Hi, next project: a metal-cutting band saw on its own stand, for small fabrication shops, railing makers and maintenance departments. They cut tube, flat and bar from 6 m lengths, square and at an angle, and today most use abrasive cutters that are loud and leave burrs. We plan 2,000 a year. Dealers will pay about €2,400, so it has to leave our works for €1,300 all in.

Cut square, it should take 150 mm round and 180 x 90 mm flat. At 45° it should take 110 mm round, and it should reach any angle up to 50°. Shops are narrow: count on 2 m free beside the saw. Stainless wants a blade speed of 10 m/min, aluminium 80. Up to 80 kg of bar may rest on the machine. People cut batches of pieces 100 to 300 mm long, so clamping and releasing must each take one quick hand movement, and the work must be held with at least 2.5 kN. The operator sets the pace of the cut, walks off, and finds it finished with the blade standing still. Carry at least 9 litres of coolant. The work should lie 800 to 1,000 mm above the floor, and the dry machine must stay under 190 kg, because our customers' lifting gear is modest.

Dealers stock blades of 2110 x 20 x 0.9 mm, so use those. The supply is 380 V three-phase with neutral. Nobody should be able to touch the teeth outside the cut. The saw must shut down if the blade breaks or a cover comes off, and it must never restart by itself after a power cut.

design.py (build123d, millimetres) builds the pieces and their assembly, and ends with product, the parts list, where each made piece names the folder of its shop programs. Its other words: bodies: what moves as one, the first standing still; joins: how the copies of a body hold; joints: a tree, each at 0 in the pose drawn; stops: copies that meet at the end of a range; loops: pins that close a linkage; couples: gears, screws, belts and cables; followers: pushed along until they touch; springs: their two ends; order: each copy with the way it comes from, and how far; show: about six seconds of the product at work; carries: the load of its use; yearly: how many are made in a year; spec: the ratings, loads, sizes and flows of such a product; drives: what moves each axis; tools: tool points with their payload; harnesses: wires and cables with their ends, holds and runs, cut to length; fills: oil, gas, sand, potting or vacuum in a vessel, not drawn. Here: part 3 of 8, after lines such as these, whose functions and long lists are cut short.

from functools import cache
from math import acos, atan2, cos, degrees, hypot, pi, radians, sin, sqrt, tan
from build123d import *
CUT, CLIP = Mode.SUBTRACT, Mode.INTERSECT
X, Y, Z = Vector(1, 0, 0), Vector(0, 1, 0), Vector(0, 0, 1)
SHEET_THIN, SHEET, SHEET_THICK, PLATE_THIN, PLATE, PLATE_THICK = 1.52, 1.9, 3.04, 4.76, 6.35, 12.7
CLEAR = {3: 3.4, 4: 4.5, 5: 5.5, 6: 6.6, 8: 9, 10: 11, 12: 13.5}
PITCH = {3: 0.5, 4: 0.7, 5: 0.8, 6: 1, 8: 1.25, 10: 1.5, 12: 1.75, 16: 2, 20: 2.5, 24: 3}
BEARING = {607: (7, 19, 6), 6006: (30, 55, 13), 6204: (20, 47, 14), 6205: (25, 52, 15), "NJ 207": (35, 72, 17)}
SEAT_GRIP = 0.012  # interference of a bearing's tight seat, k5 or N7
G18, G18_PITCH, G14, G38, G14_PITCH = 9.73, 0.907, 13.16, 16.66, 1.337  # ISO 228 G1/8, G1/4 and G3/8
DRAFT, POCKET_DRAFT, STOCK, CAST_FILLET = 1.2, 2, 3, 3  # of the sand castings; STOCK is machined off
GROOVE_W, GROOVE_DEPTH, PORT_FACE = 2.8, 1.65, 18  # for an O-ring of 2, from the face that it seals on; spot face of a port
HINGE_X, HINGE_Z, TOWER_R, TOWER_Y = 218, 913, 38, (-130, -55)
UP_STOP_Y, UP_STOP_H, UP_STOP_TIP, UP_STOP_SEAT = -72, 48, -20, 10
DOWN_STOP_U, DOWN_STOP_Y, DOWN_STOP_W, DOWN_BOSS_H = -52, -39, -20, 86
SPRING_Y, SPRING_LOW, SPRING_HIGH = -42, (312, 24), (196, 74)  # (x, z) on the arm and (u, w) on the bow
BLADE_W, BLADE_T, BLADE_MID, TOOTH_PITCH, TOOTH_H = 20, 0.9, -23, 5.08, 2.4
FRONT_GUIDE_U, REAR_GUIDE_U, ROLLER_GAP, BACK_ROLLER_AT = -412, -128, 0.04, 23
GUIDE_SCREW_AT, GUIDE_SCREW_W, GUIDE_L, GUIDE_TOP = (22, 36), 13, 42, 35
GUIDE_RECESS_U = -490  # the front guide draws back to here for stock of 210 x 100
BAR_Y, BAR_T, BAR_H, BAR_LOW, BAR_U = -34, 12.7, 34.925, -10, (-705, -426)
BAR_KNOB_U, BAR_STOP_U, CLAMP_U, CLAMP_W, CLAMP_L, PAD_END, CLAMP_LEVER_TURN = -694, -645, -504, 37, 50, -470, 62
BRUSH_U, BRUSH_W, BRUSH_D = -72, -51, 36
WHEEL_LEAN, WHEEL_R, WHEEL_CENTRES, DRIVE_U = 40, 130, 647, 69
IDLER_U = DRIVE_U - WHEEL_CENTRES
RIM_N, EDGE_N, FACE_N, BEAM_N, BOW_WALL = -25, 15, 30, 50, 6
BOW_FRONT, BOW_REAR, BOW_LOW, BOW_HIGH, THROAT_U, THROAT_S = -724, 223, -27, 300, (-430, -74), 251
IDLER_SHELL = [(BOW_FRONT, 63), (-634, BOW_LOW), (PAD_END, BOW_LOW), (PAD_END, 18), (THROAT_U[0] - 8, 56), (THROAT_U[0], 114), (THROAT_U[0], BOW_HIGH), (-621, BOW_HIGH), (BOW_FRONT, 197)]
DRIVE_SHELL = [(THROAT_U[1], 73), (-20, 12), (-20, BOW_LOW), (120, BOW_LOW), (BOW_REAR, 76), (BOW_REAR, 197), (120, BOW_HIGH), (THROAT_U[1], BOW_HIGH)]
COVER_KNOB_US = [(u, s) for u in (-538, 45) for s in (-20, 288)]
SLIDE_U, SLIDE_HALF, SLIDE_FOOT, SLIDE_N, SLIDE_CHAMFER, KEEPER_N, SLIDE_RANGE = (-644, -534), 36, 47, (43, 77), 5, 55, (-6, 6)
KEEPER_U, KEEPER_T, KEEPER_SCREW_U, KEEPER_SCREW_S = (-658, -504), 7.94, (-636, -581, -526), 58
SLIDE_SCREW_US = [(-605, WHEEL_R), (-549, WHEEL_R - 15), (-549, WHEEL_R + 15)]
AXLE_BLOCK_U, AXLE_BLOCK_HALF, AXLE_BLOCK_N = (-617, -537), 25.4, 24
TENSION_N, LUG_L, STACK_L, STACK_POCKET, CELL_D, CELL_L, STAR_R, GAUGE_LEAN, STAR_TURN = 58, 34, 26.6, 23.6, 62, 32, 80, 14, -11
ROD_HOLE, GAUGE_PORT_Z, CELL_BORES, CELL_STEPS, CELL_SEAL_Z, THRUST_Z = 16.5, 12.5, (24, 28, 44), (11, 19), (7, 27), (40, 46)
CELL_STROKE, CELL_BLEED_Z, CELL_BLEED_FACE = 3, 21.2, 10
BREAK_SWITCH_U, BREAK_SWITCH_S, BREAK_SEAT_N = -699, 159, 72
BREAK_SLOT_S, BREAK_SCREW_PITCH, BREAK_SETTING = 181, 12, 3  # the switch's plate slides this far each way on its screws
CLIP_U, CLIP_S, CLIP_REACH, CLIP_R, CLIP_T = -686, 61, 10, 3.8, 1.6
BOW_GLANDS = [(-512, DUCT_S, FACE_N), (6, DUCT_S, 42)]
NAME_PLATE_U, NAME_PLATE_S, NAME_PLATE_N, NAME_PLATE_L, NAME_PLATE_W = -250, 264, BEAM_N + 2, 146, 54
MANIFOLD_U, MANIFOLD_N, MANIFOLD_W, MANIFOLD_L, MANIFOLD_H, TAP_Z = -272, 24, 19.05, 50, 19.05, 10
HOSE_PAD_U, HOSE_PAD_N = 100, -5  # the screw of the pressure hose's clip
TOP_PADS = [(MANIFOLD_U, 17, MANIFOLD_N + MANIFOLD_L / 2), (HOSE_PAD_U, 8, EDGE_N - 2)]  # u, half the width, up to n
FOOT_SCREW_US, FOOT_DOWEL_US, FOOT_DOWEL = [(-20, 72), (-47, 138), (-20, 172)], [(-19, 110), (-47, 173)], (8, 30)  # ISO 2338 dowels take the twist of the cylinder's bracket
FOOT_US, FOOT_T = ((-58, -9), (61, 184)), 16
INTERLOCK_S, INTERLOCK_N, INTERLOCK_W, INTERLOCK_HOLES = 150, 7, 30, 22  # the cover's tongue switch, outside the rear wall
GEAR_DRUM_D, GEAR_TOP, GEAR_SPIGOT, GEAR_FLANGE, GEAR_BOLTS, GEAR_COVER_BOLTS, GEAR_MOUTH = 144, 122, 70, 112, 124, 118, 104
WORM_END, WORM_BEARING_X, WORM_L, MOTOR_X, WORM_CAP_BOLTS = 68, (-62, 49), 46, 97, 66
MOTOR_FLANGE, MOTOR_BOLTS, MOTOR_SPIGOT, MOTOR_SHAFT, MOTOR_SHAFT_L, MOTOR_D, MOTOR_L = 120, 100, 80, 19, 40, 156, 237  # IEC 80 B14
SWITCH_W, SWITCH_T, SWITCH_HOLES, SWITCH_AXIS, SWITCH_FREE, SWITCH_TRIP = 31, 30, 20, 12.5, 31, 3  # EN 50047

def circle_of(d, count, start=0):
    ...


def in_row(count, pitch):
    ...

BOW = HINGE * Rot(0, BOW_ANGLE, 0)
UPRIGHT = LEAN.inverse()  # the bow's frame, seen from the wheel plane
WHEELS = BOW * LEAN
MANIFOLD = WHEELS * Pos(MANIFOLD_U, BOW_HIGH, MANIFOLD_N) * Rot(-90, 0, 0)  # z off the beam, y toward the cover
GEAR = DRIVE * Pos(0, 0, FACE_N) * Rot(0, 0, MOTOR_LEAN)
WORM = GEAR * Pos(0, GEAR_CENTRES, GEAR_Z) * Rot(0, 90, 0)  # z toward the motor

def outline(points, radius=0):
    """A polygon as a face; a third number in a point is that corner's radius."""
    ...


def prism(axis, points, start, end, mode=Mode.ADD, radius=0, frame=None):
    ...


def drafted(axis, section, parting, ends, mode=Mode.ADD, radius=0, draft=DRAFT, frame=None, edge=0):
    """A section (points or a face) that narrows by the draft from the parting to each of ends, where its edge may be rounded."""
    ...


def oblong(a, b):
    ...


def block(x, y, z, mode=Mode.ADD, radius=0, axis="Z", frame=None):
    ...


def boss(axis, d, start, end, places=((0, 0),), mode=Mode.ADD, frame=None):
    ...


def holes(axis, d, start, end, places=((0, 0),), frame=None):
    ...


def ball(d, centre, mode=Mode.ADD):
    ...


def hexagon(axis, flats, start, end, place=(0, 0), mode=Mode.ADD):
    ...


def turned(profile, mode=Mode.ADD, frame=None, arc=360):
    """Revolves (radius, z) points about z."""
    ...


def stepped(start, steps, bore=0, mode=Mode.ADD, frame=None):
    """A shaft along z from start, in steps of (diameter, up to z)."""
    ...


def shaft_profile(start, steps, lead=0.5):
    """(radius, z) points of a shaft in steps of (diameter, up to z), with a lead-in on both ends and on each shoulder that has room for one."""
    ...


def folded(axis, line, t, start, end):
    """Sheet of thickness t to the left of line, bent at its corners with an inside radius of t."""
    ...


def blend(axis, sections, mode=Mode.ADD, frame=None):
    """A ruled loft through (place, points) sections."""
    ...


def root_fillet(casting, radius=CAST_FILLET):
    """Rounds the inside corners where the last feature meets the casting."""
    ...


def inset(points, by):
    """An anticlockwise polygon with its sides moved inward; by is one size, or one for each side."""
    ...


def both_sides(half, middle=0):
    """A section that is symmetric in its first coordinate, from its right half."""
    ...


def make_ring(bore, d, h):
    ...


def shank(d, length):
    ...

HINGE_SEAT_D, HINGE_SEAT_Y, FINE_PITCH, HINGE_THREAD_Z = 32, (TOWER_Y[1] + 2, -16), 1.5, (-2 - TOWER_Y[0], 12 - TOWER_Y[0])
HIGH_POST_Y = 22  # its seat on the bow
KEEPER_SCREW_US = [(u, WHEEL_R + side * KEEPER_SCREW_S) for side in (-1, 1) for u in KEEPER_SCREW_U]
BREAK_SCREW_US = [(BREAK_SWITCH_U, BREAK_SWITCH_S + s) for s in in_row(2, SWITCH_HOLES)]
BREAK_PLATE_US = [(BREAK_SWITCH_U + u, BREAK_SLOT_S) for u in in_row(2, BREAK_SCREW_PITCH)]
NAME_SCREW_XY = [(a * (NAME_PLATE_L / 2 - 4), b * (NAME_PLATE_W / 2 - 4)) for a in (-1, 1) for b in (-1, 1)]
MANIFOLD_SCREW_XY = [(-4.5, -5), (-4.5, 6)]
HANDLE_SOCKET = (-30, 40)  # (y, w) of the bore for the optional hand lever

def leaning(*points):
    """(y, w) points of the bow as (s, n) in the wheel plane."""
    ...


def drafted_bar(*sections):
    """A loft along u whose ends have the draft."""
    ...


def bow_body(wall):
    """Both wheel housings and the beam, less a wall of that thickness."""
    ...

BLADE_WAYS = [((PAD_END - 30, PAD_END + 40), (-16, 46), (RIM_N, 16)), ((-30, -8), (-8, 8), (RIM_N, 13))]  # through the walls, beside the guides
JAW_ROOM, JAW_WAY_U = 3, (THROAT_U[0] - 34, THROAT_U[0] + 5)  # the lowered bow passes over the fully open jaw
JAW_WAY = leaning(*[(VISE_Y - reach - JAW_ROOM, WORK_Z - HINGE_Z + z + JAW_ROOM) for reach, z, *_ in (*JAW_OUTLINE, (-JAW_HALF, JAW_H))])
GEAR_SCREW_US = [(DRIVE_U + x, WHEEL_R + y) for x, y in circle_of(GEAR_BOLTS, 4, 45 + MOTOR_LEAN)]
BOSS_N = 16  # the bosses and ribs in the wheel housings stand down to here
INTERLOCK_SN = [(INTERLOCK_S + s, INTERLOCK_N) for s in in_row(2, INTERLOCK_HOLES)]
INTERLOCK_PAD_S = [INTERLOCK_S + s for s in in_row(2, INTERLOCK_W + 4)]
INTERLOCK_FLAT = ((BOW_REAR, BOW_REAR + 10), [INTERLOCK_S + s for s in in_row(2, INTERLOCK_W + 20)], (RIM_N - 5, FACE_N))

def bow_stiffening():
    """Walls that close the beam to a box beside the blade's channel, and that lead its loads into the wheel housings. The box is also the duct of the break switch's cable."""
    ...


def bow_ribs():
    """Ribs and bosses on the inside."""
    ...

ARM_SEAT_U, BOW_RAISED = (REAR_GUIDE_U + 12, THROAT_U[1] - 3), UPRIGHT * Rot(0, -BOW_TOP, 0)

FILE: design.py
STOP_LUG = [(0, -8), (0, 12), (-33, 12), (-38, 6), (-23, -8)]  # from the tip of the stop bolt, with the bow raised


def bow_casting():
    """Parted at its rim; cores form the inside, the hollow and the overhang of the beam, and the leaning hinge."""
    bed, lug_top, (post_u, post_w), bar_face = KEEPER_N + STOCK, TENSION_N + 22, SPRING_HIGH, BAR_Y - BAR_T
    way_section = [(BOW_LOW + 2.5, RIM_N), (BOW_LOW + 3, EDGE_N), *leaning((BAR_Y - STOCK, BAR_LOW - 6), (BAR_Y - STOCK, 25), (-30, 27)), (55, 44), (56.5, RIM_N)]
    lip_section = [(4.5, 48), *leaning((bar_face - STOCK, 25.3), (bar_face - STOCK, 46), (BAR_Y + 1, 60), (-14, 60)), (55.2, 40)]
    with BuildPart() as bow:
        drafted("Z", oblong((post_u - 13, post_u + 13), (74, 112)), 10, [58], radius=6)  # seat of the spring post
        block((post_u - 15, post_u + 15), (-20, HIGH_POST_Y - STOCK), (post_w - 30, post_w + 40), CUT, frame=UPRIGHT)
        add(bow_body(0))
        drafted("Z", [(THROAT_U[1] - 28, 236), (THROAT_U[1] + 5, 190), (THROAT_U[1] + 5, 236)], -2, [FACE_N - 3])  # gusset in the throat
        root_fillet(bow, 2)
        drafted("Z", oblong((KEEPER_U[0] - 11, KEEPER_U[1] + 6), (44, 215)), EDGE_N + 2, [bed], radius=16, draft=14)  # bed of the slide
        root_fillet(bow)
        drafted("Z", oblong((KEEPER_U[0] - 20, KEEPER_U[1] - 4 - STOCK), (WHEEL_R - SLIDE_FOOT + STOCK, WHEEL_R + SLIDE_FOOT - STOCK)), bed, [SLIDE_N[0] + STOCK], CUT, 4, POCKET_DRAFT, edge=CAST_FILLET)
        blend("Z", [(n, oblong((BOW_FRONT + back, BOW_FRONT + LUG_L + 2 - back), (WHEEL_R - half, WHEEL_R + half))) for n, back, half in ((5, 1, 34), (lug_top, 2.4, 25))])  # lug for the tension rod
        root_fillet(bow, 2)
        drafted("Z", oblong((BOW_FRONT + 12, BREAK_SWITCH_U + 12), (WHEEL_R + 12, BREAK_SLOT_S + 8)), EDGE_N, [BREAK_SEAT_N + STOCK], radius=3)
        root_fillet(bow, 2)
        for end, section in ((PAD_END, way_section), (GUIDE_RECESS_U, lip_section)):  # way of the guide bar
            add(drafted_bar((HANDLE_SOCKET_U[0] + 2, section), (end + 5, section)))
        boss("Y", 64, HINGE_SEAT_Y[0] - STOCK, -8, frame=UPRIGHT)
        prism("X", [(TOWER_Y[1] + 4, 0), (TOWER_Y[1] + 4, 28), (6, 40), (6, 0)], -26, 26, frame=UPRIGHT)
        block((ARM_SEAT_U[0], -20), (bar_face - 1, BAR_Y + STOCK), (-3, 36), radius=4, axis="Y", frame=UPRIGHT)  # arm for the rear guide
        root_fillet(bow, 2)
        block((ARM_SEAT_U[1], -21), (BAR_Y - 1, 16), (8, 34), frame=UPRIGHT)
        block((DOWN_STOP_U - 11, -20), (DOWN_STOP_Y - 11, DOWN_STOP_Y + 11), (DOWN_STOP_W, 10), frame=UPRIGHT)  # meets the depth stop
        root_fillet(bow, 2)
        with BuildPart() as lug:  # meets the upper stop
            block((ARM_SEAT_U[0] + 10, -30), (bar_face - 1, BAR_Y), (-3, 36), frame=UPRIGHT)
            prism("Y", [(UP_STOP_TIP + x, UP_STOP_H + z) for x, z in STOP_LUG], UP_STOP_Y - 8, BAR_Y - 2, radius=2, frame=BOW_RAISED)
            root_fillet(lug)
        turned([(0, FACE_N - 4), (78, FACE_N - 4), (76, FACE_N + STOCK), (0, FACE_N + STOCK)], frame=Pos(DRIVE_U, WHEEL_R, 0))  # pads for gearbox and cylinder bracket
        root_fillet(bow, 2)
        drafted("Z", oblong((FOOT_US[0][0] - 3, 10), (FOOT_US[1][0] - 3, FOOT_US[1][1] + 4)), FACE_N - 4, [FACE_N + STOCK], radius=6, draft=10)
        drafted("Z", oblong(in_row(2, NAME_PLATE_L + 3), in_row(2, NAME_PLATE_W + 3)), BEAM_N - 2, [NAME_PLATE_N], radius=3, draft=10, frame=Pos(NAME_PLATE_U, NAME_PLATE_S, 0))  # pad of the name plate
        for u, half, top in TOP_PADS:
            drafted("Z", oblong((u - half, u + half), (BOW_HIGH - 10, BOW_HIGH + STOCK + 1)), RIM_N, [top])
        drafted("Z", oblong((BOW_REAR - 18, BOW_REAR + STOCK + 1), INTERLOCK_PAD_S), RIM_N, [INTERLOCK_N + 14])  # seat of the cover switch
        for u, s, n in BOW_GLANDS:
            turned([(0, n - 12), (13, n - 12), (12, n + 2), (0, n + 2)], frame=Pos(u, s, 0))
            root_fillet(bow, 2)
        add(bow_body(BOW_WALL), mode=CUT)
        add(bow_ribs())
        root_fillet(bow, 2)
        add(bow_stiffening())
        boss("Z", 20, BOSS_N, FACE_N, FOOT_SCREW_US + FOOT_DOWEL_US)
        boss("Z", 26, BOSS_N, FACE_N + 3, [BOW_GLANDS[1][:2]])
        boss("Z", 23, FACE_N, BOW_GLANDS[1][2], [BOW_GLANDS[1][:2]])
        holes("Z", GEAR_SPIGOT - 2 * STOCK, 0, BEAM_N, [(DRIVE_U, WHEEL_R)])
        for passage in BLADE_WAYS:
            block(*passage, CUT)
        prism("X", JAW_WAY, *JAW_WAY_U, CUT)
        holes("Z", 2 * (WHEEL_R + WHEEL_FLANGE + 1.5), RIM_N, BOSS_N - 1.5, [(IDLER_U + SLIDE_RANGE[0], WHEEL_R)])  # the idler at the end of its take-up
    return bow.part


# What is milled: sections (s, n) with their ends along u; pockets (u, s) with their floor; faces (u, s) with their level
BAR_PLAY, BOW_CUTTER = 0.05, 9.525
BOW_RUNS = [(leaning((-70, BAR_LOW - BAR_PLAY), (BAR_Y, BAR_LOW - BAR_PLAY), (BAR_Y, BAR_LOW + BAR_H + BAR_PLAY), (BAR_Y - BAR_T, BAR_LOW + BAR_H + BAR_PLAY), (BAR_Y - BAR_T, 60), (-70, 60)), -630, PAD_END + 10),
            (oblong((-35, 57.5), (RIM_N - 5, 90)), PAD_END, THROAT_U[0]),
            ([*leaning((-70, -13), (18, -13), (18, GUIDE_TOP + 2)), (70, 36), (70, 90), (-35, 90)], GUIDE_RECESS_U, PAD_END + 1),
            (leaning(*oblong((BAR_Y, BAR_Y + 12), (-8, 41))), ARM_SEAT_U[0] - 10, ARM_SEAT_U[1])]
BOW_POCKETS = [((KEEPER_U[0] - 16, KEEPER_U[1] + 8), (WHEEL_R - KEEPER_SCREW_S - 16.5, 213), KEEPER_N),
               ((KEEPER_U[0] - 20, KEEPER_U[1] - 4), (WHEEL_R - SLIDE_FOOT - BAR_PLAY, WHEEL_R + SLIDE_FOOT + BAR_PLAY), SLIDE_N[0]),
               ((AXLE_BLOCK_U[0] + SLIDE_RANGE[0], AXLE_BLOCK_U[1] + SLIDE_RANGE[1]), (WHEEL_R - AXLE_BLOCK_HALF - 6, WHEEL_R + AXLE_BLOCK_HALF + 6), FACE_N)]
BOW_FACES = [((-66, DRIVE_U + 80), (52.5, WHEEL_R + 79), FACE_N), ((BOW_FRONT - 5, BREAK_SWITCH_U + 16), (BREAK_SWITCH_S - SWITCH_W / 2 - 0.5, 200), BREAK_SEAT_N)]

BOW_THREADS = [(6, RIM_N, 18, COVER_KNOB_US), (8, KEEPER_N, -17, KEEPER_SCREW_US), (5, BREAK_SEAT_N, -13, BREAK_PLATE_US)]  # size, face, depth along n
BOW_THROUGH_THREADS = [(8, FACE_N, BOSS_N, GEAR_SCREW_US + FOOT_SCREW_US), (4, FACE_N, FACE_N - BOW_WALL, [(CLIP_U + CLIP_REACH, CLIP_S)]),
                       (3, NAME_PLATE_N, BEAM_N - BOW_WALL, [(NAME_PLATE_U + x, NAME_PLATE_S + y) for x, y in NAME_SCREW_XY])]  # size, face, far side
GLAND_FACE, HINGE_FACE, POST_FACE, STACK_SEAT, MANIFOLD_THREAD_L = 27, 70, 32, 32, 9
POST_SOCKET, CLAMP_SOCKET, HANDLE_SOCKET_U, HANDLE_SCREW_US = 18, 26, (-600, -528), [(-578, 34), (-546, 34)]


def make_bow():
    guide_screws = [(REAR_GUIDE_U + u, GUIDE_SCREW_W) for u in GUIDE_SCREW_AT]
    with BuildPart() as bow:
        add(bow_casting())
        with BuildPart(mode=CUT):  # milled
            for section, start, end in BOW_RUNS:
                prism("X", section, start, end)
            for u, s, floor in BOW_POCKETS:
                block(u, s, (floor, 90), radius=BOW_CUTTER / 2)
            for u, s, level in BOW_FACES:
                block(u, s, (level, 90))
            for u, half, _ in TOP_PADS:
                block((u - half - 8, u + half + 8), (BOW_HIGH, BOW_HIGH + 10), (RIM_N, BEAM_N))
            block(*INTERLOCK_FLAT)
        with BuildPart(mode=CUT):  # bored, drilled and tapped
            boss("X", 4, BOW_REAR - 12, BOW_REAR, INTERLOCK_SN)
            boss("Y", 5, BOW_HIGH - BOW_WALL - 2, BOW_HIGH, [(HOSE_PAD_U, HOSE_PAD_N)])
            boss("Z", 4, -MANIFOLD_THREAD_L, 0, MANIFOLD_SCREW_XY, frame=WHEELS.inverse() * MANIFOLD)
            boss("Z", GEAR_SPIGOT, 0, FACE_N, [(DRIVE_U, WHEEL_R)])
            boss("Z", FOOT_DOWEL[0], BOSS_N, FACE_N, FOOT_DOWEL_US)
            boss("Y", HINGE_FACE, HINGE_SEAT_Y[0] - 10, HINGE_SEAT_Y[0], frame=UPRIGHT)
            boss("Y", HINGE_SEAT_D, *HINGE_SEAT_Y, frame=UPRIGHT)
            boss("Y", POST_FACE, 0, HIGH_POST_Y, [SPRING_HIGH], frame=UPRIGHT)
            boss("Y", 10, HIGH_POST_Y, HIGH_POST_Y + POST_SOCKET, [SPRING_HIGH], frame=UPRIGHT)
            boss("Y", 10, BAR_Y - BAR_T, BAR_Y - BAR_T + CLAMP_SOCKET, [(CLAMP_U, CLAMP_W)], frame=UPRIGHT)
            boss("Y", 12, BAR_Y - BAR_T - 2, BAR_Y - BAR_T, guide_screws, frame=UPRIGHT)
            boss("Y", CLEAR[6], BAR_Y - BAR_T, BAR_Y, guide_screws, frame=UPRIGHT)
            boss("X", ROD_HOLE, BOW_FRONT, BOW_FRONT + LUG_L + 10, [(WHEEL_R, TENSION_N)])
            boss("X", STACK_SEAT, BOW_FRONT, BOW_FRONT + STACK_POCKET, [(WHEEL_R, TENSION_N)])
            boss("X", 20, *HANDLE_SOCKET_U, [HANDLE_SOCKET], frame=UPRIGHT)
            boss("Z", 6, 64, 85, HANDLE_SCREW_US)
            for d, face, depth, places in BOW_THREADS:
                boss("Z", d, face, face + depth, places)
            for d, face, far, places in BOW_THROUGH_THREADS:
                boss("Z", d, far - 2 * PITCH[d], face, places)
            for u, s, n in BOW_GLANDS:
                stepped(0, [(16, n), (GLAND_FACE, n + 12)], frame=Pos(u, s, 0))
    return bow.part


INTERLOCK_Z, INTERLOCK_ENTRY, TONGUE_T, TONGUE_W = (-16, 44), 64, 2, 12
KEY_SCREW_XY = [(0, y) for y in in_row(2, INTERLOCK_HOLES)]


def make_cover_switch():
    half, (head, end) = INTERLOCK_W / 2, INTERLOCK_Z
    with BuildPart() as body:  # origin between its screws; drawing the tongue out forces its contact open
        block((-half, half), (-half, half), INTERLOCK_Z, radius=2)
        block((-TONGUE_T, TONGUE_T), (-TONGUE_W / 2 - 1, TONGUE_W / 2 + 1), (head, 2), CUT)
        holes("X", 4.3, -half, half, [(y, 0) for _, y in KEY_SCREW_XY])
        stepped(end, [(18, INTERLOCK_ENTRY - 5), (15, INTERLOCK_ENTRY)])
        hexagon("Z", 19, end + 5, INTERLOCK_ENTRY - 6)
        holes("Z", 6.5, INTERLOCK_ENTRY - 12, INTERLOCK_ENTRY)
    return body.part


def make_cover_key():
    tip, half = INTERLOCK_N - RIM_N + SHEET_THIN, TONGUE_W / 2
    with BuildPart() as key:
        block((-6, 6), (-17, 17), (0, TONGUE_T), radius=3)
        prism("X", both_sides([(half, 0), (half, tip - 2), (half - 2, tip)]), -TONGUE_T / 2, TONGUE_T / 2)
        block((-TONGUE_T, TONGUE_T), (-3, 3), (tip - 10, tip - 4), CUT)
        holes("Z", CLEAR[4], 0, TONGUE_T, KEY_SCREW_XY)
    return key.part


def make_key_tab():
    with BuildPart() as tab:  # laps the cover's back
        block((-38, 9), (-19, 19), (-SHEET_THICK, 0), radius=4)
        holes("Z", 4, -SHEET_THICK, 0, KEY_SCREW_XY)
    return tab.part


COVER_GAP, COVER_LIP, LIP_RELIEF, COVER_LIFT = 1.5, 13, (0.7, 1.6), 20
COVER_THROAT_U = THROAT_U[1] + 4  # set back for the stock at full mitre
COVER_EDGE = inset([(BOW_FRONT, 63), (-634, BOW_LOW), *DRIVE_SHELL[3:7], *IDLER_SHELL[-2:]], -COVER_GAP)
COVER_NOTCH, POCKET_N, POCKET_LIP = [(-524, 31), (-524, 134)], -12, [(-452, 33), (-439.5, 132)]  # the pocket for the open jaw: its back, floor, and lip beside the idler
COVER_THROAT = [(THROAT_U[0] - 6, -60), (BRUSH_U + 22, -60), (BRUSH_U + 22, 46), (COVER_THROAT_U, 69), (COVER_THROAT_U, THROAT_S + 1), (THROAT_U[0], THROAT_S + 1),
                (THROAT_U[0], COVER_NOTCH[1][1]), *COVER_NOTCH[::-1], (THROAT_U[0] - 6, COVER_NOTCH[0][1])]  # both ends run on beside the teeth, toward the guides


def cover_lip(start, end, height, relief, up=Z):
    """Folds a lip up along that side of a sheet which lies to its left."""
    t, run = SHEET_THIN, Vector(*end) - Vector(*start)
    prism("X", [(3 * t, -t), (3 * t, 0), (0, 0, t), (0, height), (-t, height), (-t, -t, 2 * t)], relief, run.length - relief, frame=Plane(start, x_dir=run, z_dir=up).location)


def make_bow_cover():
    t = SHEET_THIN
    with BuildPart() as cover:
        prism("Z", inset(COVER_EDGE, t), -t, 0)
        for start, end in zip(COVER_EDGE, COVER_EDGE[1:] + COVER_EDGE[:1]):
            cover_lip(start, end, COVER_LIP, LIP_RELIEF[0])
        prism("Z", COVER_THROAT, -t, COVER_LIP, CUT)
        holes("Z", CLEAR[6], -t, 0, COVER_KNOB_US)
    return cover.part


def make_jaw_pocket():
    t, ((back, low), (_, high)), (start, end) = SHEET_THIN, COVER_NOTCH, POCKET_LIP
    walls = [(start[0] - 4 * t, low), (back, low), (back, high), (end[0] - 4 * t, high)]
    with BuildPart() as pocket:  # closes the notches of cover and bow toward the idler
        prism("Z", [(back + t, low + t), (start[0] - 2 * t, low + t), (end[0] - 2 * t, high - t), (back + t, high - t)], POCKET_N, POCKET_N + t)
        for a, b in zip(walls, walls[1:]):
            cover_lip((*a, POCKET_N), (*b, POCKET_N), POCKET_N - RIM_N, LIP_RELIEF[1], -Z)
        cover_lip((*start, POCKET_N + t), (*end, POCKET_N + t), 18, LIP_RELIEF[1])
        prism("X", [(low, POCKET_N + 7), (low + 17, POCKET_N + 21), (low, POCKET_N + 21)], start[0] - t, end[0], CUT)  # the front guide passes here
    return pocket.part


def make_name_plate():
    with BuildPart() as plate:
        block((-NAME_PLATE_L / 2, NAME_PLATE_L / 2), (-NAME_PLATE_W / 2, NAME_PLATE_W / 2), (0, SHEET_THIN), radius=2)
        holes("Z", CLEAR[3], 0, SHEET_THIN, NAME_SCREW_XY)
    return plate.part


def make_loop_clip(r, reach, screw):
    with BuildPart() as clip:
        boss("Y", 2 * r, -5, 5, [(0, r)])
        block((0, reach + screw + 0.5), (-5, 5), (0, CLIP_T))
        holes("Y", 2 * r - CLIP_T, -5, 5, [(0, r)])
        holes("Z", CLEAR[screw], 0, CLIP_T, [(reach, 0)])
    return clip.part


IDLER_HUB, DRIVE_HUB, WHEEL_HUB_R, WHEEL_FRONT, WHEEL_FLANGE, WHEEL_WEB = (-16, 18), (-11, 22), 32, -6.5, 3, 7
KEYED_BORE, KEY_W, KEY_L, KEY_FLOOR, KEYWAY_TOP = 28, 8, 28, 10, 17.3  # DIN 6885, 8 x 7


def band_wheel_casting(hub, core):
    """Hub, pierced web and rim, parted in the middle of the web."""
    r, (front, back), web, middle, rear = WHEEL_R, hub, WHEEL_WEB, WHEEL_WEB / 2, BLADE_W / 2 + WHEEL_FLANGE + STOCK
    outer = r + WHEEL_FLANGE + STOCK
    with BuildPart() as wheel:
        turned([(core / 2 - 1, middle), (core / 2, front - STOCK), (WHEEL_HUB_R, front - STOCK), (WHEEL_HUB_R + 1, 0, 4), (r - 11, 0, 3), (r - 10, WHEEL_FRONT - STOCK), (outer - 2, WHEEL_FRONT - STOCK),
                (outer, middle), (outer - 0.5, rear), (r - 10, rear), (r - 11, web, 3), (WHEEL_HUB_R + 1, web, 3), (WHEEL_HUB_R, back + STOCK), (core / 2, back + STOCK)])
        for x, y in circle_of(152, 6):
            turned([(0, 0), (29, 0), (28, middle), (29, web), (0, web)], CUT, Pos(x, y, 0))
    return wheel.part


def band_wheel(hub, bore):
    """The rim has a flange for the blade's back; the teeth overhang the other side."""
    r, back, step = WHEEL_R, BLADE_W / 2, WHEEL_HUB_R + 10
    add(band_wheel_casting(hub, bore - 2 * STOCK))
    turned([(0, hub[0]), (step, hub[0]), (step, WHEEL_FRONT), (r - 0.5, WHEEL_FRONT), (r, WHEEL_FRONT + 0.5), (r, back), (r + WHEEL_FLANGE, back),
            (r + WHEEL_FLANGE, back + WHEEL_FLANGE), (step, back + WHEEL_FLANGE), (step, hub[1]), (0, hub[1])], CLIP)


def bore_with_leads(d, start, end, lead=0.5):
    turned([(0, start), (d / 2 + lead, start), (d / 2, start + lead), (d / 2, end - lead), (d / 2 + lead, end), (0, end)], CUT)


IDLER_SEAT, IDLER_SHOULDER = BEARING[6204][1] - SEAT_GRIP, 41


def make_idler_wheel():
    width = BEARING[6204][2]
    with BuildPart() as wheel:
        band_wheel(IDLER_HUB, IDLER_SHOULDER)
        bore_with_leads(IDLER_SEAT, *IDLER_HUB)
        stepped(IDLER_HUB[0] + width, [(IDLER_SEAT, IDLER_HUB[1] - width)], IDLER_SHOULDER)
    return wheel.part


def keyed_bore(start, end):
    bore_with_leads(KEYED_BORE, start, end, 0.3)
    block((0, KEYWAY_TOP), (-KEY_W / 2, KEY_W / 2), (start, end), CUT)


def make_drive_wheel():
    with BuildPart() as wheel:
        band_wheel(DRIVE_HUB, KEYED_BORE)
        keyed_bore(*DRIVE_HUB)
    return wheel.part


def make_blade():
    t, half, twist = BLADE_T, BLADE_W / 2, WHEEL_LEAN - 90
    marks = [IDLER_U, IDLER_U + 5, GUIDE_RECESS_U + GUIDE_L - 4, REAR_GUIDE_U + 12, DRIVE_U - 15, DRIVE_U]

    def on_lower_run(u):
        share = min(1, max(0, min((u - marks[1]) / (marks[2] - marks[1]), (marks[4] - u) / (marks[4] - marks[3]))))
        return Pos(u, -t / 2, 0) * Rot(twist * share * share * (3 - 2 * share), 0, 0)

    def along(length):
        arc = pi * WHEEL_R
        if length < WHEEL_CENTRES:
            return on_lower_run(IDLER_U + length)
        length -= WHEEL_CENTRES
        wrap = min(length, arc) + max(0, length - arc - WHEEL_CENTRES)
        return Pos(DRIVE_U - (length - wrap), WHEEL_R, 0) * Rot(0, 0, degrees(wrap / WHEEL_R)) * Pos(0, -WHEEL_R - t / 2, 0)

    total = 2 * WHEEL_CENTRES + 2 * pi * WHEEL_R
    teeth = round(total / TOOTH_PITCH)
    with BuildPart() as gullet:
        prism("Y", [(0.2, -half - 0.2), (0, TOOTH_H - half), (TOOTH_PITCH, -half - 0.2)], -1.5, 1.5)
    with BuildPart() as blade:
        with BuildSketch(Plane.XY.offset(-half)):
            with Locations(((IDLER_U + DRIVE_U) / 2, WHEEL_R)):
                SlotCenterToCenter(WHEEL_CENTRES, 2 * (WHEEL_R + t))
                SlotCenterToCenter(WHEEL_CENTRES, 2 * WHEEL_R, mode=CUT)
        extrude(amount=BLADE_W)
        block((marks[1], marks[4]), (-5, 5), (-half, half), CUT)
        section = Plane.YZ * outline([(-t / 2, -half), (t / 2, -half), (t / 2, half), (-t / 2, half)])
        for start, end, steps in ((marks[1], marks[2], 8), (marks[2], marks[3], 1), (marks[3], marks[4], 8)):  # the guides twist the lower run upright
            loft([on_lower_run(start + (end - start) * k / steps) * section for k in range(steps + 1)])
        with Locations(*[along(total * (k + 0.3) / teeth) for k in range(teeth)]):
            add(gullet.part, mode=CUT)
    return blade.part


# ---- Tensioner
ROCKER_W, ROCKER_TOP, ROCKER_GAP, SLIDE_PLAY, ROD_SOCKET = 12.7, AXLE_BLOCK_N + 22.2, 0.5, 0.05, 24


def make_tension_slide():
    step, top = KEEPER_N - SLIDE_PLAY, SLIDE_N[1]
    with BuildPart() as slide:
        prism("X", both_sides([(SLIDE_FOOT, SLIDE_N[0]), (SLIDE_FOOT, step), (SLIDE_HALF, step), (SLIDE_HALF, top - SLIDE_CHAMFER), (SLIDE_HALF - SLIDE_CHAMFER, top)], WHEEL_R), *SLIDE_U)
        block((IDLER_U - ROCKER_W / 2, IDLER_U + ROCKER_W / 2), (0, 2 * WHEEL_R), (SLIDE_N[0], ROCKER_TOP), CUT)
        holes("Z", CLEAR[10], *SLIDE_N, SLIDE_SCREW_US)
        holes("X", 16, SLIDE_U[0], SLIDE_U[0] + ROD_SOCKET, [(WHEEL_R, TENSION_N)])
    return slide.part


def make_keeper():
    inner = KEEPER_SCREW_S - SLIDE_HALF - 0.5
    with BuildPart() as keeper:  # origin at its middle screw
        block((KEEPER_U[0] - KEEPER_SCREW_U[1], KEEPER_U[1] - KEEPER_SCREW_U[1]), (-16, inner), (0, KEEPER_T), radius=1.5)
        holes("Z", CLEAR[8], 0, KEEPER_T, [(u - KEEPER_SCREW_U[1], 0) for u in KEEPER_SCREW_U])
    return keeper.part


def make_axle_block():
    sides, half = (WHEEL_R - AXLE_BLOCK_HALF, WHEEL_R + AXLE_BLOCK_HALF), ROCKER_W / 2 - SLIDE_PLAY
    with BuildPart() as carrier:  # its ridge takes the blade's pull; the three screws rock it there to track the blade
        block(AXLE_BLOCK_U, sides, (AXLE_BLOCK_N, SLIDE_N[0] - ROCKER_GAP))
        block((IDLER_U - half, IDLER_U + half), sides, (AXLE_BLOCK_N, ROCKER_TOP))
        holes("Z", 10, AXLE_BLOCK_N, ROCKER_TOP, SLIDE_SCREW_US)
        holes("Z", AXLE_SEAT, AXLE_BLOCK_N, ROCKER_TOP, [(IDLER_U, WHEEL_R)])
    return carrier.part


AXLE_SEAT, AXLE_THREAD_L = 22, 18
IDLER_AXLE = shaft_profile(IDLER_HUB[0] + 0.3, [(BEARING[6204][0] - 0.01, IDLER_HUB[1]), (27, AXLE_BLOCK_N), (AXLE_SEAT + 0.04, SLIDE_N[0] - 1)])


def make_idler_axle():
    with BuildPart() as axle:
        turned(IDLER_AXLE)
        holes("Z", 8, IDLER_HUB[0], IDLER_HUB[0] + AXLE_THREAD_L)
    return axle.part


IDLER_SPACER = (20.5, 25.4, IDLER_HUB[1] - IDLER_HUB[0] - 2 * BEARING[6204][2])


def make_idler_spacer():
    return make_ring(*IDLER_SPACER)


def make_trip_disc():
    return make_ring(ROD_HOLE, 92, SHEET_THICK)


def make_break_switch_plate():
    with BuildPart() as plate:  # set at working tension, so that the trip disc presses the plunger 1 past its switching point
        block((BREAK_SWITCH_U - 17, BREAK_SWITCH_U + 17), (BREAK_SWITCH_S - SWITCH_W / 2, BREAK_SLOT_S + 8), (BREAK_SEAT_N, BREAK_SEAT_N + PLATE_THIN), radius=3)
        with BuildSketch(Plane.XY.offset(BREAK_SEAT_N)):
            with Locations((BREAK_SWITCH_U, BREAK_SLOT_S)):
                SlotCenterToCenter(BREAK_SCREW_PITCH + 2 * BREAK_SETTING, CLEAR[5])
        extrude(amount=PLATE_THIN, mode=CUT)
        holes("Z", 4, BREAK_SEAT_N, BREAK_SEAT_N + PLATE_THIN, BREAK_SCREW_US)
    return plate.part


TENSION_ROD_D, TENSION_ROD_Z = 16, (BOW_FRONT - SLIDE_U[0] - ROD_SOCKET + 3, BOW_FRONT - SLIDE_U[0] + 14, 42, 86)  # ends of its two M16 threads
TENSION_ROD = shaft_profile(TENSION_ROD_Z[0], [(TENSION_ROD_D, TENSION_ROD_Z[-1])], 1.4)


def make_tension_rod():
    with BuildPart() as rod:
        turned(TENSION_ROD)
    return rod.part


def make_disc_stack():
    pairs, t = 7, 3.5
    rise = STACK_L / pairs - t
    inner = [(8.15, k * (t + rise) + (rise if k % 2 == 0 else 0) + dz) for k in range(pairs) for dz in (0, t)]
    outer = [(15.75, k * (t + rise) + (rise if k % 2 else 0) + dz) for k in range(pairs) for dz in (0, t)]
    with BuildPart() as stack:  # nested in pairs; if the blade breaks they push the trip disc 2.8 off the break switch
        for k in range(pairs):
            lap = 0.02 * (k > 0)
            turned([(inner[2 * k][0], inner[2 * k][1] - lap), (outer[2 * k][0], outer[2 * k][1] - lap), outer[2 * k + 1], inner[2 * k + 1]])
    return stack.part


def o_ring_groove(d, z):
    """Cuts the groove into a spigot that seals in a bore of d."""
    stepped(z - GROOVE_W / 2, [(d + 1, z + GROOVE_W / 2)], d - 2 * GROOVE_DEPTH, CUT)


def cell_bore():
    (stem, room, head), (low, high) = (d / 2 for d in CELL_BORES), CELL_STEPS
    return [(stem, 0), (stem, low - 1.5), (stem + 0.5, low), (room, low), (room, high), (head, high), (head, CELL_L - 1.5), (head + 0.5, CELL_L)]


def make_load_cell():
    r, port = CELL_D / 2, [(0, GAUGE_PORT_Z)]
    with BuildPart() as cell:  # a ring of oil under the piston leads to the gauge: 6 kN make 56 bar; it is filled and bled at a screw of its own
        turned([(r, 0), (r, CELL_L - 5), (r - 5, CELL_L), *cell_bore()[::-1]])
        holes("Y", PORT_FACE, r - 1, r, port)
        holes("Y", G14, r - 11, r, port)
        holes("Y", 3, 0, r, port)
        holes("X", CELL_BLEED_FACE, -r, 1 - r, [(0, CELL_BLEED_Z)])
        holes("X", 4, -r, 0, [(0, CELL_BLEED_Z)])
    return cell.part


CELL_PISTON, THRUST_SEAT = shaft_profile(CELL_STROKE, [(CELL_BORES[0] - 0.05, CELL_STEPS[1] + CELL_STROKE), (CELL_BORES[2] - 0.05, CELL_L), (36, THRUST_Z[1])], 1), 30.1


def make_cell_piston():
    with BuildPart() as piston:
        turned(CELL_PISTON)
        for d, z in zip(CELL_BORES[::2], CELL_SEAL_Z):
            o_ring_groove(d, z)
        stepped(0, [(ROD_HOLE, THRUST_Z[0]), (THRUST_SEAT, THRUST_Z[1])], mode=CUT)  # seat of the bearing 51103
    return piston.part


GAUGE_Z = 48


def make_gauge_stem():
    with BuildPart() as stem:
        stepped(-8, [(G14, 0)])
        block((-7, 7), (-7, 7), (0, GAUGE_Z - 29), radius=2.5)
        holes("Z", 3, -8, 6)
    return stem.part


DIAL = Pos(0, 0, GAUGE_Z) * Rot(90, 0, 0)


def make_gauge_case():
    with BuildPart() as case:
        turned([(0, -10), (31, -10, 3), (31, 13), (34, 14), (34, 20, 2), (28, 20), (28, 19), (29, 19), (29, 11), (0, 11)], frame=DIAL)
        block((-7, 7), (-7, 7), (0, GAUGE_Z - 29), CUT, 2.5)
    return case.part


def make_gauge_dial():
    with BuildPart() as dial:
        stepped(11, [(58, 12)], frame=DIAL)
        with BuildSketch(Plane(DIAL).offset(12)):
            with PolarLocations(24, 21, -45, 270, endpoint=True):
                Rectangle(5, 0.7)
        extrude(amount=-0.3, mode=CUT)
    return dial.part


def make_gauge_pointer():
    with BuildPart() as pointer:
        stepped(12, [(6, 15)], frame=DIAL)
        prism("Z", [(-1.5, -9), (1.5, -9), (0.4, 23), (-0.4, 23)], 14, 14.6, frame=DIAL)
    return pointer.part


def make_gauge_glass():
    with BuildPart() as glass:
        stepped(17, [(58, 19)], frame=DIAL)
    return glass.part


STAR_PARTING, STAR_HUB_L, STAR_THREAD_L, STAR_RECESS = 35, 40, 33, 24


def tension_handwheel_casting():
    part = STAR_PARTING
    with BuildPart() as wheel:
        turned([(0, -2), (15, -2), (17, part), (16.8, STAR_HUB_L, 3), (0, STAR_HUB_L)])
        for angle in (0, 120, 240):
            blend("X", [(x, both_sides([(half - 0.5, low, 2.5), (half, part), (half - 0.3, high, 2.5)])) for x, half, low, high in ((10, 11, 21, 38), (STAR_R, 6, 32, 43))], frame=Rot(0, 0, angle))
            turned([(0, 28), (9.2, 28, 4), (9.5, part), (9.1, 50, 5), (0, 50)], frame=Rot(0, 0, angle) * Pos(STAR_R, 0, 0))
    return wheel.part


def make_tension_handwheel():
    with BuildPart() as wheel:
        add(tension_handwheel_casting())
        stepped(-2, [(40, 0), (16, STAR_THREAD_L), (STAR_RECESS, STAR_HUB_L)], mode=CUT)
    return wheel.part


# ---- Blade guides: origin in the blade's plane over the side rollers
ROLLER_Y = BEARING[607][1] / 2 + (BLADE_T + ROLLER_GAP) / 2
ROLLER_W = (BLADE_MID - 6, BLADE_MID)
BACK_ROLLER_W = BLADE_MID + BLADE_W / 2 + BEARING[607][1] / 2 + 0.03
ECCENTRIC, HEAD_W, ROLLER_SCREW_W = 0.4, (-12, 12), (-6, 6)
GUARD_SCREW_YW, BRUSH_SCREW_YW, REAR_GUARD_SCREW_UW = (-9, -6.5), (-20, -2), [(35, 11), (35, 24)]
GUARD_PIN, GUARD_PIN_YW, GUARD_PIN_HOLE_L = (4, 12), (-1.5, 4), 10  # ISO 2338: it keeps the guard from turning about its bolt
BACK_WASHER = (7.1, 9.525, 1)  # one on each side of a back roller's inner ring, so that the outer ring runs free of the cheeks
JACK_SCREW_UW = [(u, GUIDE_SCREW_W + w) for u in GUIDE_SCREW_AT for w in (-13, 8)]
HEAD_STEP, HEAD_NOSE, HEAD_BACK, ROLLER_SLOT, GUIDE_THREAD_L, END_THREAD_L, COOLANT_BORE, TAIL_THREAD_L = 12, -12, 16, (13, BEARING[607][2] / 2 + BACK_WASHER[2] + 0.05, BACK_ROLLER_W + 11), 16, 11, 5, 9


def head_body(side):
    corner = [(GUIDE_L, HEAD_BACK)] if side > 0 else [(GUIDE_L, 3), (GUIDE_L - 15, HEAD_BACK - 1)]  # drawn back, the front head passes the slackened idler
    return [(HEAD_STEP, BAR_Y), (GUIDE_L, BAR_Y), *corner, (HEAD_STEP, corner[-1][1])]


def head_outline(side):
    *body, (_, back) = head_body(side)
    return [(side * u, *rest) for u, *rest in ((HEAD_NOSE, -14), (-6, -20), (HEAD_STEP, -20, 5), *body, (18, back, 5), (14, 20), (-6, 20), (HEAD_NOSE, 14))]


def guide_head(side):
    """side: -1 at the idler's end, 1 at the drive's."""
    reach, half, top = ROLLER_SLOT
    with BuildPart() as head:
        prism("Z", head_outline(side), *HEAD_W)
        prism("Z", [(side * u, y) for u, y in head_body(side)], HEAD_W[1], GUIDE_TOP)
        block((side * (BACK_ROLLER_AT - reach), side * (BACK_ROLLER_AT + reach)), (-half, half), (HEAD_W[0], top), CUT, half - 0.05)
        holes("Y", BEARING[607][0], BAR_Y, HEAD_BACK + 1, [(side * BACK_ROLLER_AT, BACK_ROLLER_W)])
        holes("Z", BEARING[607][0], *HEAD_W, [(0, -ROLLER_Y)])
        holes("Z", 6, *HEAD_W, [(ECCENTRIC, ROLLER_Y)])
        holes("Y", 6, BAR_Y, BAR_Y + GUIDE_THREAD_L, [(side * u, GUIDE_SCREW_W) for u in GUIDE_SCREW_AT])
        stepped(0, [(COOLANT_BORE, GUIDE_TOP - TAIL_THREAD_L), (G18, GUIDE_TOP)], mode=CUT, frame=Pos(side * BACK_ROLLER_AT, 0, 0))  # coolant runs down to the blade
        holes("X", 4, side * HEAD_NOSE, 0, [(ROLLER_Y, w) for w in ROLLER_SCREW_W])
        holes("X", 6, side * (GUIDE_L - END_THREAD_L), side * GUIDE_L, [GUARD_SCREW_YW if side < 0 else BRUSH_SCREW_YW])
        if side > 0:
            holes("Y", 6, HEAD_BACK - END_THREAD_L, HEAD_BACK, REAR_GUARD_SCREW_UW)
        else:
            holes("X", GUARD_PIN[0], -GUIDE_L, GUARD_PIN_HOLE_L - GUIDE_L, [GUARD_PIN_YW])
    return head.part


def make_front_guide_head():
    return guide_head(-1)


def make_rear_guide_head():
    return guide_head(1)


ROLLER_HEAD, ROLLER_SEAT, ROLLER_AXLE_Z = 9.525, BEARING[607][0] - 0.01, (ROLLER_W[0] - 2.5, HEAD_W[1] - 3, HEAD_W[1] + 9)  # foot, and the ends of the M6 thread
ROLLER_FOOT = [(0, ROLLER_AXLE_Z[0]), (ROLLER_HEAD / 2, ROLLER_AXLE_Z[0]), (ROLLER_HEAD / 2, ROLLER_W[0]), (ROLLER_SEAT / 2, ROLLER_W[0])]
ROLLER_TIP = [(3, ROLLER_AXLE_Z[2] - 0.6), (2.4, ROLLER_AXLE_Z[2]), (0, ROLLER_AXLE_Z[2])]
ROLLER_AXLE = [*ROLLER_FOOT, (ROLLER_SEAT / 2, ROLLER_AXLE_Z[1] - 3), (3, ROLLER_AXLE_Z[1] - 2), *ROLLER_TIP]
ECCENTRIC_SHOULDER, ECCENTRIC_SLOT = HEAD_W[0] - 0.3, (1.2, 1.5)
ECCENTRIC_SEAT = [*ROLLER_FOOT, (ROLLER_SEAT / 2, ECCENTRIC_SHOULDER), (0, ECCENTRIC_SHOULDER)]
ECCENTRIC_STEM = [(0, ECCENTRIC_SHOULDER), (2.99, ECCENTRIC_SHOULDER), (2.99, ROLLER_AXLE_Z[2] - 0.6), *ROLLER_TIP[1:]]
ROLLER_SPACER = (7.1, ROLLER_HEAD, HEAD_W[0] - BLADE_MID - BEARING[607][2])
BACK_PIN_STEPS = [(BEARING[607][0] + 0.006, 20), (BEARING[607][0] + 0.025, 32)]  # k5 in the roller, s6 in the head's rear cheek


def make_roller_axle():
    with BuildPart() as axle:
        turned(ROLLER_AXLE)
    return axle.part


def make_roller_eccentric():
    (width, depth), top = ECCENTRIC_SLOT, ROLLER_AXLE_Z[2]
    with BuildPart() as axle:
        turned(ECCENTRIC_SEAT)
        turned(ECCENTRIC_STEM, frame=Pos(ECCENTRIC, 0, 0))
        block((ECCENTRIC - width / 2, ECCENTRIC + width / 2), (-4, 4), (top - depth, top), CUT)
    return axle.part


def make_roller_spacer():
    return make_ring(*ROLLER_SPACER)


def make_back_roller_washer():
    return make_ring(*BACK_WASHER)


def make_back_roller_pin():
    with BuildPart() as pin:
        turned(shaft_profile(0, BACK_PIN_STEPS))
    return pin.part


def make_guide_bar():
    middle = BAR_LOW + BAR_H / 2
    with BuildPart() as bar:
        block(BAR_U, (BAR_Y - BAR_T, BAR_Y), (BAR_LOW, BAR_LOW + BAR_H))
        holes("Y", CLEAR[6], BAR_Y - BAR_T, BAR_Y, [(FRONT_GUIDE_U - u, GUIDE_SCREW_W) for u in GUIDE_SCREW_AT])
        holes("Y", 4, BAR_Y - BAR_T, BAR_Y, [(FRONT_GUIDE_U - u, w) for u, w in JACK_SCREW_UW])
        holes("Y", 8, BAR_Y - BAR_T, BAR_Y, [(BAR_KNOB_U, middle)])
        holes("Y", 6, BAR_Y - BAR_T, BAR_Y, [(BAR_STOP_U, middle)])
    return bar.part


CLAMP_T, CLAMP_SPAN = 14, (-36, 19)
CLAMP_ARCH = ((-16, 7), 1)  # so that it bears on the bar and on its heel only: y, depth
CLAMP_RELIEF = ((10, CLAMP_L), (GUIDE_SCREW_W - CLAMP_W - 6.35, GUIDE_SCREW_W - CLAMP_W + 6.35), 6.5)  # takes the head of the guide's screw: x, y, depth
CLAMP = BOW * Pos(CLAMP_U, BAR_Y - BAR_T, CLAMP_W) * Rot(90, 0, 0)
CLAMP_Y = BAR_Y - BAR_T - CLAMP_T


def guide_clamp_casting():
    with BuildPart() as clamp:  # origin on the lever's axis and the bar's face
        drafted("Z", oblong((-CLAMP_L / 2, CLAMP_L / 2), CLAMP_SPAN), -STOCK, [CLAMP_T], radius=5, draft=3, edge=CAST_FILLET)
    return clamp.part


def make_guide_clamp():
    x, y, depth = CLAMP_RELIEF
    with BuildPart() as clamp:
        add(guide_clamp_casting())
        split(bisect_by=Plane.XY)
        block(x, y, (0, depth), CUT, 5)
        block((-CLAMP_L, CLAMP_L), CLAMP_ARCH[0], (0, CLAMP_ARCH[1]), CUT)
        holes("Z", CLEAR[10], 0, CLAMP_T)
    return clamp.part

def make_clamp_lever():
    with BuildPart() as lever:
        turned([*shank(10, 32), (9, 0), (9, 12), (11.5, 13), (10.5, 38, 3), (5, 38), (5, 41, 1), (0, 41)])
        blend("X", [(6, [(-8, 22, 2), (8, 22, 2), (8, 36, 2), (-8, 36, 2)]), (96, [(-5.5, 55, 2), (5.5, 55, 2), (5.5, 63, 2), (-5.5, 63, 2)])])
        for y in in_row(2, 4):
            prism("Y", [(76, 56.2), (93, 61.3), (93, 64), (76, 64)], y - 0.7, y + 0.7, CUT)  # grooves for the thumb
        hexagon("Z", 4, 38, 41, mode=CUT)
    return lever.part


GUARD_U, GUARD_L, GUARD_NOSE, SHIELD_S, SHIELD_N, REAR_GUARD_U = FRONT_GUIDE_U - GUIDE_L, 130, 26, (14, 50), 18, (REAR_GUIDE_U + 26, -24)
GUARD_T, GUARD_S, GUARD_N = 2.28, (-12.5, 20), (-20, 8)  # the trough's outside
GUARD_HOLE_SN, GUARD_BRACKET_TOP = leaning(GUARD_SCREW_YW, GUARD_PIN_YW), 23


def make_guard_bracket():
    (lip, edge), floor, top, high = GUARD_S, GUARD_N[0] + GUARD_T, GUARD_BRACKET_TOP, SHIELD_S[1]
    with BuildPart() as bracket:  # in the wheel plane; it reaches round the blade's back and carries the trough over its whole width
        prism("X", [(lip + 2 * GUARD_T, floor), (edge, floor), (edge - 0.5, 15, 2), (high, 15, 2), (high, top, 2), (1.5, top, 2), (-0.5, 12, 2), (10.5, 12, 2), (10.5, 2, 5), (lip + 2 * GUARD_T, floor + 4, 1)], GUARD_U - PLATE, GUARD_U)
        for d, place in zip((CLEAR[6], GUARD_PIN[0] + 0.1), GUARD_HOLE_SN):
            holes("X", d, GUARD_U - PLATE, GUARD_U, [place])
    return bracket.part


def make_blade_guard():
    (lip, edge), (under, top) = GUARD_S, GUARD_N
    with BuildPart() as guard:  # a trough round the teeth, which runs on into the idler's housing
        folded("X", [(lip, top), (lip, under), (edge, under)], GUARD_T, GUARD_U - GUARD_L, GUARD_U + GUARD_NOSE)
    return guard.part


def make_guard_shield():
    root, tip, (low, high) = GUARD_U - PLATE, GUARD_U - GUARD_L, SHIELD_S
    with BuildPart() as shield:  # slides behind the idler, and keeps the guide's recess shut at every setting
        prism("Z", [(root, low), (root, high), (tip - 18, high, 3), (tip - 18, low + 24, 3), (tip + 6, low, 3)], SHIELD_N, SHIELD_N + SHEET_THICK)
    return shield.part


def make_rear_guard():
    t, (front, end), back, top = SHEET_THIN, REAR_GUARD_U, REAR_GUIDE_U + GUIDE_L, GUIDE_TOP - 4
    with BuildPart() as guard:  # beside the blade from the rear guide to the drive wheel's housing; the brush's bracket covers the near side
        folded("X", [(HEAD_BACK, top), (HEAD_BACK, BLADE_MID - 5), (7, BLADE_MID - 13)], t, front, end)
        prism("Y", [(front, -40), (end, -40), (end, BLADE_MID + 3), (end - 20, 6), (back + 5, 6), (back + 5, top, 3), (front, top, 3)], 0, 2 * HEAD_BACK, CLIP)
        holes("Y", CLEAR[6], HEAD_BACK, HEAD_BACK + t, [(REAR_GUIDE_U + u, w) for u, w in REAR_GUARD_SCREW_UW])
    return guard.part


BRUSH_Y, BRUSH_WEAR = -7, 4


def make_brush_bracket():
    back, (y, w) = REAR_GUIDE_U + GUIDE_L, BRUSH_SCREW_YW
    with BuildPart() as bracket:
        folded("Z", [(REAR_GUARD_U[1], BRUSH_Y), (back, BRUSH_Y), (back, y - 8)], SHEET, BRUSH_W - 8, w + 8)
        block((back - 1, back + 5), (-40, 0), (BRUSH_W - 8, HEAD_W[0] - 2), CUT)
        block((BRUSH_U + 14, 0), (-40, 0), (BRUSH_W - 20, BLADE_MID - 13), CUT, 3, "Y")  # its tongue guards the blade up to the housing
        prism("Y", [(0, BLADE_MID + 1), (0, 20), (-36, 20), (-36, BLADE_MID + 12), (REAR_GUARD_U[1] - 2, BLADE_MID + 1)], -40, 0, CUT)
        block((back + 7, 0), (-40, 0), (w + 8 - BRUSH_WEAR, 20), CUT)
        block((back, back + SHEET), (y - CLEAR[6] / 2, y + CLEAR[6] / 2), (w - BRUSH_WEAR - CLEAR[6] / 2, w + CLEAR[6] / 2), CUT, 3.2, "X")  # the brush is raised into the teeth as it wears
        holes("Y", CLEAR[5], BRUSH_Y - SHEET, BRUSH_Y, [(BRUSH_U, BRUSH_W)])
    return bracket.part


def make_brush():
    with BuildPart() as brush:
        stepped(BRUSH_Y + 0.1, [(10, -4), (18, -3), (BRUSH_D, 3), (18, 4)], 6.1)
        with BuildSketch(Plane.XY.offset(-3)):
            with PolarLocations(BRUSH_D / 2, 36):
                Rectangle(15, 0.8)
        extrude(amount=6, mode=CUT)  # tufts
    return brush.part


def make_brush_axle():
    with BuildPart() as screw:  # ISO 7379
        turned([*shank(5, 9.5), (3, 0), (3, 11.2), (5, 11.2), (5, 15.5), (0, 15.5)])
        hexagon("Z", 3, 13, 15.5, mode=CUT)
    return screw.part


# ---- Coolant fittings on the beam
TAP_Y, OUTLET_Y, TAP_L, GALLERY_X = -14, 17, 34, 1.5


def make_manifold():
    half = MANIFOLD_W / 2
    with BuildPart() as manifold:
        block((-half, half), (-MANIFOLD_L / 2, MANIFOLD_L / 2), (0, MANIFOLD_H))
        holes("Z", CLEAR[4], 0, MANIFOLD_H, MANIFOLD_SCREW_XY)
        holes("X", G18, -half, half, [(OUTLET_Y, TAP_Z)])
        holes("X", G18, half - TAIL_THREAD_L, half, [(TAP_Y, TAP_Z)])
        holes("Y", COOLANT_BORE, -MANIFOLD_L / 2, OUTLET_Y, [(GALLERY_X, TAP_Z)])  # plugged cross drilling
        holes("Y", 6, -MANIFOLD_L / 2, 6 - MANIFOLD_L / 2, [(GALLERY_X, TAP_Z)])
    return manifold.part


def make_tap_body():
    with BuildPart() as body:
        stepped(-7, [(G18, 0)])
        hexagon("Z", 16, 0, TAP_L)
        stepped(-7, [(5, TAP_L - 9), (G18, TAP_L)], mode=CUT)
        holes("Y", 6.1, 0, 10, [(0, TAP_L / 2)])
        ball(9.1, (0, 0, TAP_L / 2), CUT)
    return body.part


def make_tap_lever():
    with BuildPart() as lever:
        boss("Y", 6, 0, 10, [(0, TAP_L / 2)])
        ball(9, (0, 0, TAP_L / 2))  # open
        holes("Z", 4.5, 0, TAP_L)
        block((-4.5, 4.5), (9.5, 16), (TAP_L / 2 - 6, TAP_L / 2 + 20), radius=4, axis="Y")
    return lever.part


# ---- Worm gear and motor
ON_WORM = GEAR.inverse() * WORM
GEAR_COVER_XY, WORM_CAP_XY, MOTOR_SCREW_XY = circle_of(GEAR_COVER_BOLTS, 4, 45), circle_of(WORM_CAP_BOLTS, 4, 45), circle_of(MOTOR_BOLTS, 4, 45)
LOW_BEARING_Z, GEAR_HUB, GEAR_FOOT_T, MOTOR_FLANGE_T, GEAR_SPIGOT_L, MOTOR_RECESS = 8, (70, 108), 7, 8, 4, 3.5
